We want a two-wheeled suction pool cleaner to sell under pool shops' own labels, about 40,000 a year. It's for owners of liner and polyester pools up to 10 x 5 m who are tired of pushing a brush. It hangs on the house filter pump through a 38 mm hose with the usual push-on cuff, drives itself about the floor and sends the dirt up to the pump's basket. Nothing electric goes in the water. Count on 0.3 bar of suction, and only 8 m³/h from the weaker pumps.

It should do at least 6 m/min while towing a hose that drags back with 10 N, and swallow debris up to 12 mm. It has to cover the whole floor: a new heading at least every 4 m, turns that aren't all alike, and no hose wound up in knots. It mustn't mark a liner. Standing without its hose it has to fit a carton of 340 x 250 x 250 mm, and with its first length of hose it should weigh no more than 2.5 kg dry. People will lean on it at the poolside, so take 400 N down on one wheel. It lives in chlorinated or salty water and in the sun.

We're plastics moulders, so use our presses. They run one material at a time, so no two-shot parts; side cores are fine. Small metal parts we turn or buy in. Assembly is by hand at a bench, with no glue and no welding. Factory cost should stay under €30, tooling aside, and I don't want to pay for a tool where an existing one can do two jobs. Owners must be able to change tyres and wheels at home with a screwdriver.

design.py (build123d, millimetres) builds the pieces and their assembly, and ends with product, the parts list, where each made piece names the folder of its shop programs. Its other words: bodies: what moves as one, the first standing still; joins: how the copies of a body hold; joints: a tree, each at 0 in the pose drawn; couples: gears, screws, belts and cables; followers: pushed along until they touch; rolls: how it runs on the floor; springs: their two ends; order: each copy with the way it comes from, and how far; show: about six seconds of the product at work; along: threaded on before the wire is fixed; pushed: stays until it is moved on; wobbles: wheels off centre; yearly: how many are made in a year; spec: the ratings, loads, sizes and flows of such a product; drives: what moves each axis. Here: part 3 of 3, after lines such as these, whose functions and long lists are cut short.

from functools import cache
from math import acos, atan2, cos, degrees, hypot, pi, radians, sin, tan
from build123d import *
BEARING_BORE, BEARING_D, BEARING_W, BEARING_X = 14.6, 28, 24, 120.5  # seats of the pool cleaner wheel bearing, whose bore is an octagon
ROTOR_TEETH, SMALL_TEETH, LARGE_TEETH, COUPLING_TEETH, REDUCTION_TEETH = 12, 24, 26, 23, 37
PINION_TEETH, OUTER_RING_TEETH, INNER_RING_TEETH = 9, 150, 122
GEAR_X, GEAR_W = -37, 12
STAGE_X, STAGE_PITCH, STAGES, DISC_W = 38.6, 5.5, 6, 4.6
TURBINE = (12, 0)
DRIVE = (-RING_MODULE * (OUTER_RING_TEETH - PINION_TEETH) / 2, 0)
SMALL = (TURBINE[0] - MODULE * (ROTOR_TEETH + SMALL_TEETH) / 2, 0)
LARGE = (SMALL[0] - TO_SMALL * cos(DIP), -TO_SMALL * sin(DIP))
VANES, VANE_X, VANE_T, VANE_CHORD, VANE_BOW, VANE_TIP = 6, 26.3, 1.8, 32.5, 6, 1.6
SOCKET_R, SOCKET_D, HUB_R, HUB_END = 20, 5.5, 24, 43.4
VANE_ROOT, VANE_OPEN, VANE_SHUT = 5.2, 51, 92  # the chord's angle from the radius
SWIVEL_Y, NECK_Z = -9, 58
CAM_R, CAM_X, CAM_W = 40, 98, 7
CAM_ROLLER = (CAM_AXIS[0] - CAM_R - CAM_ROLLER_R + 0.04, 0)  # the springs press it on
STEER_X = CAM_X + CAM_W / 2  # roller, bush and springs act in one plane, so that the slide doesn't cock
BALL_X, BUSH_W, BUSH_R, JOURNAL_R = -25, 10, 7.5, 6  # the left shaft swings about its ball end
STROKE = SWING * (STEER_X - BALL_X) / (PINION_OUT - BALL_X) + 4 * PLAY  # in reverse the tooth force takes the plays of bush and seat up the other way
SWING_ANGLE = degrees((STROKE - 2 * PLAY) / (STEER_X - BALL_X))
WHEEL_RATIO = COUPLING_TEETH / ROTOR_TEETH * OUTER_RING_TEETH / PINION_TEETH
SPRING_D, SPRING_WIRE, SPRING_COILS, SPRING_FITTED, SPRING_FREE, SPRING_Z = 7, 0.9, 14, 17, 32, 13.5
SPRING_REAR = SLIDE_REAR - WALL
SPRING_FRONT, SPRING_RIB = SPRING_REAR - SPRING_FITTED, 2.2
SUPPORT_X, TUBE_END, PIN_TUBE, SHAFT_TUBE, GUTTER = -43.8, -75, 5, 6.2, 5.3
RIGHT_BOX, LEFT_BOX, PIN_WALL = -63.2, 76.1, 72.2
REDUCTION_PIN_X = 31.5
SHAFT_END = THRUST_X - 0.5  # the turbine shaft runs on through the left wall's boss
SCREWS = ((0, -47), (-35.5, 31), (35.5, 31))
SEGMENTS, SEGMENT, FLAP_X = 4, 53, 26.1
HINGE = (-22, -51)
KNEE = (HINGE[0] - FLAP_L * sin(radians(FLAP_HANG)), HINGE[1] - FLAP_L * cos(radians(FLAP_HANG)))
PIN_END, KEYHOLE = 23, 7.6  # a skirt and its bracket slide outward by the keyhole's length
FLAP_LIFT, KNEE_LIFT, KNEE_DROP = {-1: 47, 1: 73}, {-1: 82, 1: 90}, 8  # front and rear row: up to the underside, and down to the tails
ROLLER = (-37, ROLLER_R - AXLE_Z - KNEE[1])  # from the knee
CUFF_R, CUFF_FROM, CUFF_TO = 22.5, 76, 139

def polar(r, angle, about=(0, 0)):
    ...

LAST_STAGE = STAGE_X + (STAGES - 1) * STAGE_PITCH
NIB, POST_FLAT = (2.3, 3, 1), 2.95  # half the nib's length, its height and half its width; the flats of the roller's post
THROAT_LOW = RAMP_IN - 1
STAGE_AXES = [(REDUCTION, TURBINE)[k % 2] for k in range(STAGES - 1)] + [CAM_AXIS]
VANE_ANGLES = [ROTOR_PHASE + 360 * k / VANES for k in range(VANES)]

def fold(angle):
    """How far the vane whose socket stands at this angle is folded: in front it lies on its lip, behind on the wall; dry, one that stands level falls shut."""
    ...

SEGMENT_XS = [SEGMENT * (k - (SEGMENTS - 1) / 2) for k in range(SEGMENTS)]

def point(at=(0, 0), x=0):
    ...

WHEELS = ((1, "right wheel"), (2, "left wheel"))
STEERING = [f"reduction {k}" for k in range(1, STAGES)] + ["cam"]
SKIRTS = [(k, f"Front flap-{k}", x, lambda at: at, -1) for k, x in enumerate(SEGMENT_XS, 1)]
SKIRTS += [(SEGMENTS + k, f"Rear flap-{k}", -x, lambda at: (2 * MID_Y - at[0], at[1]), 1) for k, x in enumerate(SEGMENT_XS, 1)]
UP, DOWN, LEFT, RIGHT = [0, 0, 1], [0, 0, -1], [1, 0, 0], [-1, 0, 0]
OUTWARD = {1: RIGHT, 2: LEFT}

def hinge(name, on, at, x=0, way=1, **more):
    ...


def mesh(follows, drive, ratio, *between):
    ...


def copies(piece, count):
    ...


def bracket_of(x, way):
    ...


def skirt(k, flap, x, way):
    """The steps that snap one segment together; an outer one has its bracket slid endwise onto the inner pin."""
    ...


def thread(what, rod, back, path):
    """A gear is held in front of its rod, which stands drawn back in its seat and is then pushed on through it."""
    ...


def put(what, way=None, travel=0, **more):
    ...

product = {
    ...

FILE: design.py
    "bodies": {
        "chassis": ["Lower body-1"],
        **{side: [f"Wheel hub-{k}", f"Tyre-{k}", f"Bearing outer ring-{k}"] for k, side in WHEELS},
        "turbine": ["Turbine hub-1"], "small gear": ["Small drive gear-1"], "large gear": ["Large drive gear-1"],
        "drive shaft": ["Coupling gear-1", "Right drive shaft-1"], "left shaft": ["Left drive shaft-1"],
        **{name: [f"Reduction gear-{k}"] + ["Cam-1"] * (k == STAGES) for k, name in enumerate(STEERING, 1)},
        "slide": ["Slide-1"], "swing": ["Slide bush-1"], "cam roller": ["Cam roller-1"],
        "swivel": ["Swivel cone-1", "Swivel ring-1", "Hose cuff-1", "Hose-1"],
        **{f"vane {k}": [f"Vane-{k}"] for k in range(1, VANES + 1)},
        **{f"upper flap {k}": [f"Upper flap-{k}"] for k, *_ in SKIRTS},
        **{f"lower flap {k}": [flap] for k, flap, *_ in SKIRTS},
        **{f"roller {k}": [f"Roller-{k}"] for k in range(1, SEGMENTS + 1)},
    },
    "joins": [
        # Each press fit in plastic also has a shoulder both ways: the sleeve's flange lies between wall and top cover, the right shaft's collar
        # between sleeve and wheel ring (its hexagon carries the torque), and a wheel's lip between its bearing and the ribs round the stub axle.
        ["Right bearing-1", "Lower body-1", "press"], ["Right drive shaft-1", "Coupling gear-1", "press"],
        *[[f"Bearing outer ring-{k}", f"Wheel hub-{k}", "press"] for k, _ in WHEELS],
        *[[f"Tyre-{k}", f"Wheel hub-{k}", "press"] for k, _ in WHEELS],  # stretched over the rim; its side walls and lugs hold the keys
        ["Hose cuff-1", "Swivel cone-1", "press"],  # pushed on the taper by hand until it grips, and drawn tighter by the suction
        ["Shaft retainer-1", "Turbine shaft-1", "snap"], ["Throat-1", "Lower body-1", "snap"], ["Swivel ring-1", "Swivel cone-1", "snap"],
        ["Cam roller-1", "Slide-1", "snap"], *[[f"Wheel clip-{k}", "Lower body-1", "snap"] for k, _ in WHEELS],
        *[[f"Roller-{k}", f"Front flap-{k}", "snap"] for k in range(1, SEGMENTS + 1)],
        *[[f"Upper flap-{k}", flap, "snap"] for k, flap, *_ in SKIRTS],
        # An outer segment goes endwise into its bracket and the end socket; the inner one snaps in beside it, and so locks the bracket in its keyhole.
        *[[f"Upper flap-{k}", bracket_of(x, way), "snap"] for k, _, x, _, way in SKIRTS if abs(x) < SEGMENT],
    ],
    "joints": [
        hinge("turbine", "chassis", TURBINE), hinge("small gear", "chassis", SMALL, GEAR_X), hinge("large gear", "chassis", LARGE, GEAR_X),
        hinge("drive shaft", "chassis", DRIVE, RIGHT_BOX),
        hinge("right wheel", "chassis", (0, 0), -BEARING_X), hinge("left wheel", "chassis", (0, 0), BEARING_X),
        *[hinge(name, "chassis", STAGE_AXES[k], STAGE_X + k * STAGE_PITCH) for k, name in enumerate(STEERING)],
        {"name": "slide", "type": "slide", "on": "chassis", "moves": "slide", "at": point(DRIVE, STEER_X), "axis": [0, 1, 0], "range": [0, STROKE]},
        hinge("cam roller", "slide", CAM_ROLLER, CAM_X + CAM_W / 2),
        {"name": "swing", "type": "hinge", "on": "chassis", "moves": "swing", "at": point(DRIVE, BALL_X), "axis": UP, "range": [0, SWING_ANGLE]},
        hinge("left shaft", "swing", DRIVE, STEER_X),
        {"name": "swivel", "type": "hinge", "on": "chassis", "moves": "swivel", "at": point((SWIVEL_Y, NECK_Z)), "axis": [0, 0, 1]},
        *[hinge(f"vane {k}", "turbine", polar(SOCKET_R, a, TURBINE), range=[VANE_OPEN - fold(a), VANE_SHUT - fold(a)], holds_by="load")
          for k, a in enumerate(VANE_ANGLES, 1)],
        # The two inner rear segments could lift some 15 degrees further than the outer ones
        *[hinge(f"upper flap {k}", "chassis", row(HINGE), x, way, range=[0, FLAP_LIFT[way]], holds_by="load") for k, _, x, row, way in SKIRTS],
        *[hinge(f"lower flap {k}", f"upper flap {k}", row(KNEE), x, way, range=[-KNEE_DROP, KNEE_LIFT[way]], holds_by="load", lifted=True)
          for k, _, x, row, way in SKIRTS],
        *[hinge(f"roller {k}", f"lower flap {k}", (KNEE[0] + ROLLER[0], KNEE[1] + ROLLER[1]), x) for k, x in enumerate(SEGMENT_XS, 1)],
    ],
    "couples": [
        mesh("small gear", "turbine", -ROTOR_TEETH / SMALL_TEETH, "Small drive gear-1", "Turbine hub-1"),
        mesh("large gear", "small gear", -SMALL_TEETH / LARGE_TEETH, "Large drive gear-1", "Small drive gear-1"),
        mesh("drive shaft", "large gear", -LARGE_TEETH / COUPLING_TEETH, "Coupling gear-1", "Large drive gear-1"),
        mesh("right wheel", "drive shaft", PINION_TEETH / OUTER_RING_TEETH, "Wheel hub-1", "Right drive shaft-1"),
        mesh("left shaft", "drive shaft", 1, "Left drive shaft-1", "Coupling gear-1"),  # a crowned hexagon in its socket, not gears
        mesh("swing", "slide", SWING_ANGLE / STROKE, "Slide bush-1", "Slide-1"),  # the bush is carried along in its seat, with 0.2 of lost motion
        mesh("left wheel", "left shaft", PINION_TEETH / OUTER_RING_TEETH, "Wheel hub-2", "Left drive shaft-1"),
        *[mesh(name, (["turbine"] + STEERING)[k], -ROTOR_TEETH / REDUCTION_TEETH, f"Reduction gear-{k + 1}", f"Reduction gear-{k}" if k else "Turbine hub-1")
          for k, name in enumerate(STEERING)],
    ],
    "followers": [{"joint": "slide", "between": ["Cam roller-1", "Cam-1"], "toward": 1},
                  *[{"joint": f"vane {k}", "between": [f"Vane-{k}", "Lower body-1", "Turbine cover-1", "Throat-1"], "pushed": True}
                    for k in range(1, VANES + 1)]],  # the rear wall folds the vanes, and the water opens them on to their lips
    "springs": [{"copy": f"Slide spring-{k}", "from": ["slide", point((SPRING_REAR, z), STEER_X)],
                 "to": ["chassis", point((SPRING_FRONT, z), STEER_X)]} for k, z in ((1, -SPRING_Z), (2, SPRING_Z))],
    # The wheels are centred; it is the tyres' humps that lift the machine once a turn. On its two wheels it is kept upright by the suction and
    # the floating hose; dry, it nods until its skirts have folded, and on a slope it rolls
    "rolls": {"along": [0, -1, 0], "wheels": [[side, f"Tyre-{k}"] for k, side in WHEELS], "driven_by": "right wheel", "wobbles": True},
    "drives": [{"joint": "turbine", "by": ["Turbine cover-1", "Turbine hub-1"], "rated": 0.16, "peak": 0.4, "speed": 14 * 6 * WHEEL_RATIO}],
    "order": [
        put("Lower body-1"),
        {"group": "rotor", "steps": [put("Turbine hub-1"), put(copies("Vane", VANES), LEFT, 60)]},
        put("Turbine shaft-1", RIGHT, 235),
        thread("@rotor", "Turbine shaft-1", SUPPORT_X - SHAFT_END, [[0, 0, 60]]),
        put(copies("Gear pin", 2), RIGHT, 90),
        thread("Small drive gear-1", "Gear pin-1", -GEAR_W - 1, [[0, -3, 0], [0, 0, 50]]),
        thread("Large drive gear-1", "Gear pin-2", -GEAR_W - 1, [[0, -3.4, -0.7], [0, 0, 60]]),
        put("Right bearing-1", RIGHT, 80),
        put("Right drive shaft-1", RIGHT, 95),
        thread("Coupling gear-1", "Right drive shaft-1", -GEAR_W, [[0, -2.9, 0.6], [0, 0, 50]]),
        put("Reduction pin-1", LEFT, 95),
        *[thread(f"Reduction gear-{k + 1}", "Reduction pin-1", STAGE_X + (k + 2) * STAGE_PITCH - REDUCTION_PIN_X, [[0, -2.8, 0], [0, 0, 60]])
          for k in range(STAGES - 2, -1, -2)],
        *[thread(f"Reduction gear-{k + 1}", "Turbine shaft-1", STAGE_X + k * STAGE_PITCH - 0.2 - SHAFT_END, [[0, 2.8, 0], [0, 0, 60]])
          for k in range(1, STAGES - 1, 2)],
        {"group": "cam", "steps": [put("Cam-1"), put(f"Reduction gear-{STAGES}", RIGHT, 12)]},
        thread("@cam", "Turbine shaft-1", LAST_STAGE - 0.2 - SHAFT_END, [[0, 2.8, 0], [0, 0, 80]]),
        put("Shaft retainer-1", UP, 20),
        put("Left drive shaft-1", LEFT, 150),
        put("Slide bush-1", LEFT, 35),
        # The slide goes in with its springs caught in its forks, and with the cam turned to a notch.
        {"group": "slide", "steps": [put("Slide-1"), put("Cam roller-1", RIGHT, 20),
                                     *[put(f"Slide spring-{k}", path=[[0, -NIB[1] - 0.5, 0], [0, 0, s * 15]]) for k, s in ((1, -1), (2, 1))]]},
        put("@slide", LEFT, 60),
        {"group": "hood", "steps": [put("Turbine cover-1"), put("Swivel cone-1", DOWN, 115), put("Swivel washer-1", UP, 55), put("Swivel ring-1", UP, 55)]},
        put("@hood", UP, 60),
        put("Top cover-1", UP, 120),
        put(copies("Cover screw", len(SCREWS)), UP, 110),
        *[step for k, side in WHEELS for step in (
            {"group": side, "steps": [put(f"Wheel hub-{k}"), put([f"Bearing outer ring-{k}", f"Bearing inner ring-{k}"], OUTWARD[k], 32),
                                      put(f"Tyre-{k}", OUTWARD[k], 35)]},
            put("@" + side, OUTWARD[k], 40), put(f"Wheel clip-{k}", OUTWARD[k], 25))],
        *[step for k, flap, x, _, way in SKIRTS if abs(x) > SEGMENT
          for step in (skirt(k, flap, x, way), put(f"@skirt {k}", path=[[-KEYHOLE if x > 0 else KEYHOLE, 0, 0], [0, 0, -60]]))],
        *[step for k, flap, x, _, way in SKIRTS if abs(x) < SEGMENT for step in (skirt(k, flap, x, way), put(f"@skirt {k}", DOWN, 60))],
        put("Throat-1", DOWN, 60),
        put(["Hose cuff-1", "Hose-1"], UP, 40),
    ],
    "show": [
        {"move": {"turbine": -2800, "swivel": 40}, "seconds": 1.35, "steady": True},
        {"move": {"turbine": -5600, "swivel": 100, "upper flap 2": 25, "upper flap 3": 25, "lower flap 2": 15, "lower flap 3": 15}, "seconds": 1.35,
         "steady": True},
        {"move": {"turbine": -8400, "swivel": 160, "upper flap 2": 0, "upper flap 3": 0, "lower flap 2": 0, "lower flap 3": 0, "upper flap 6": 25,
                  "upper flap 7": 25}, "seconds": 1.35, "steady": True},
        {"move": {"turbine": -11200, "swivel": 200, "upper flap 6": 0, "upper flap 7": 0}, "seconds": 1.35, "steady": True},
    ],
    # The vanes close the chamber and carry the water round between them; the bore is the debris that such a pocket takes, not an open way
    "spec": {"grams": 2000, "flows": [{"of": "water", "bar": 0.3, "in": point((0, THROAT_LOW + 2)), "out": point((SWIVEL_Y, CUFF_TO - 5)), "bore": 12}]},
}
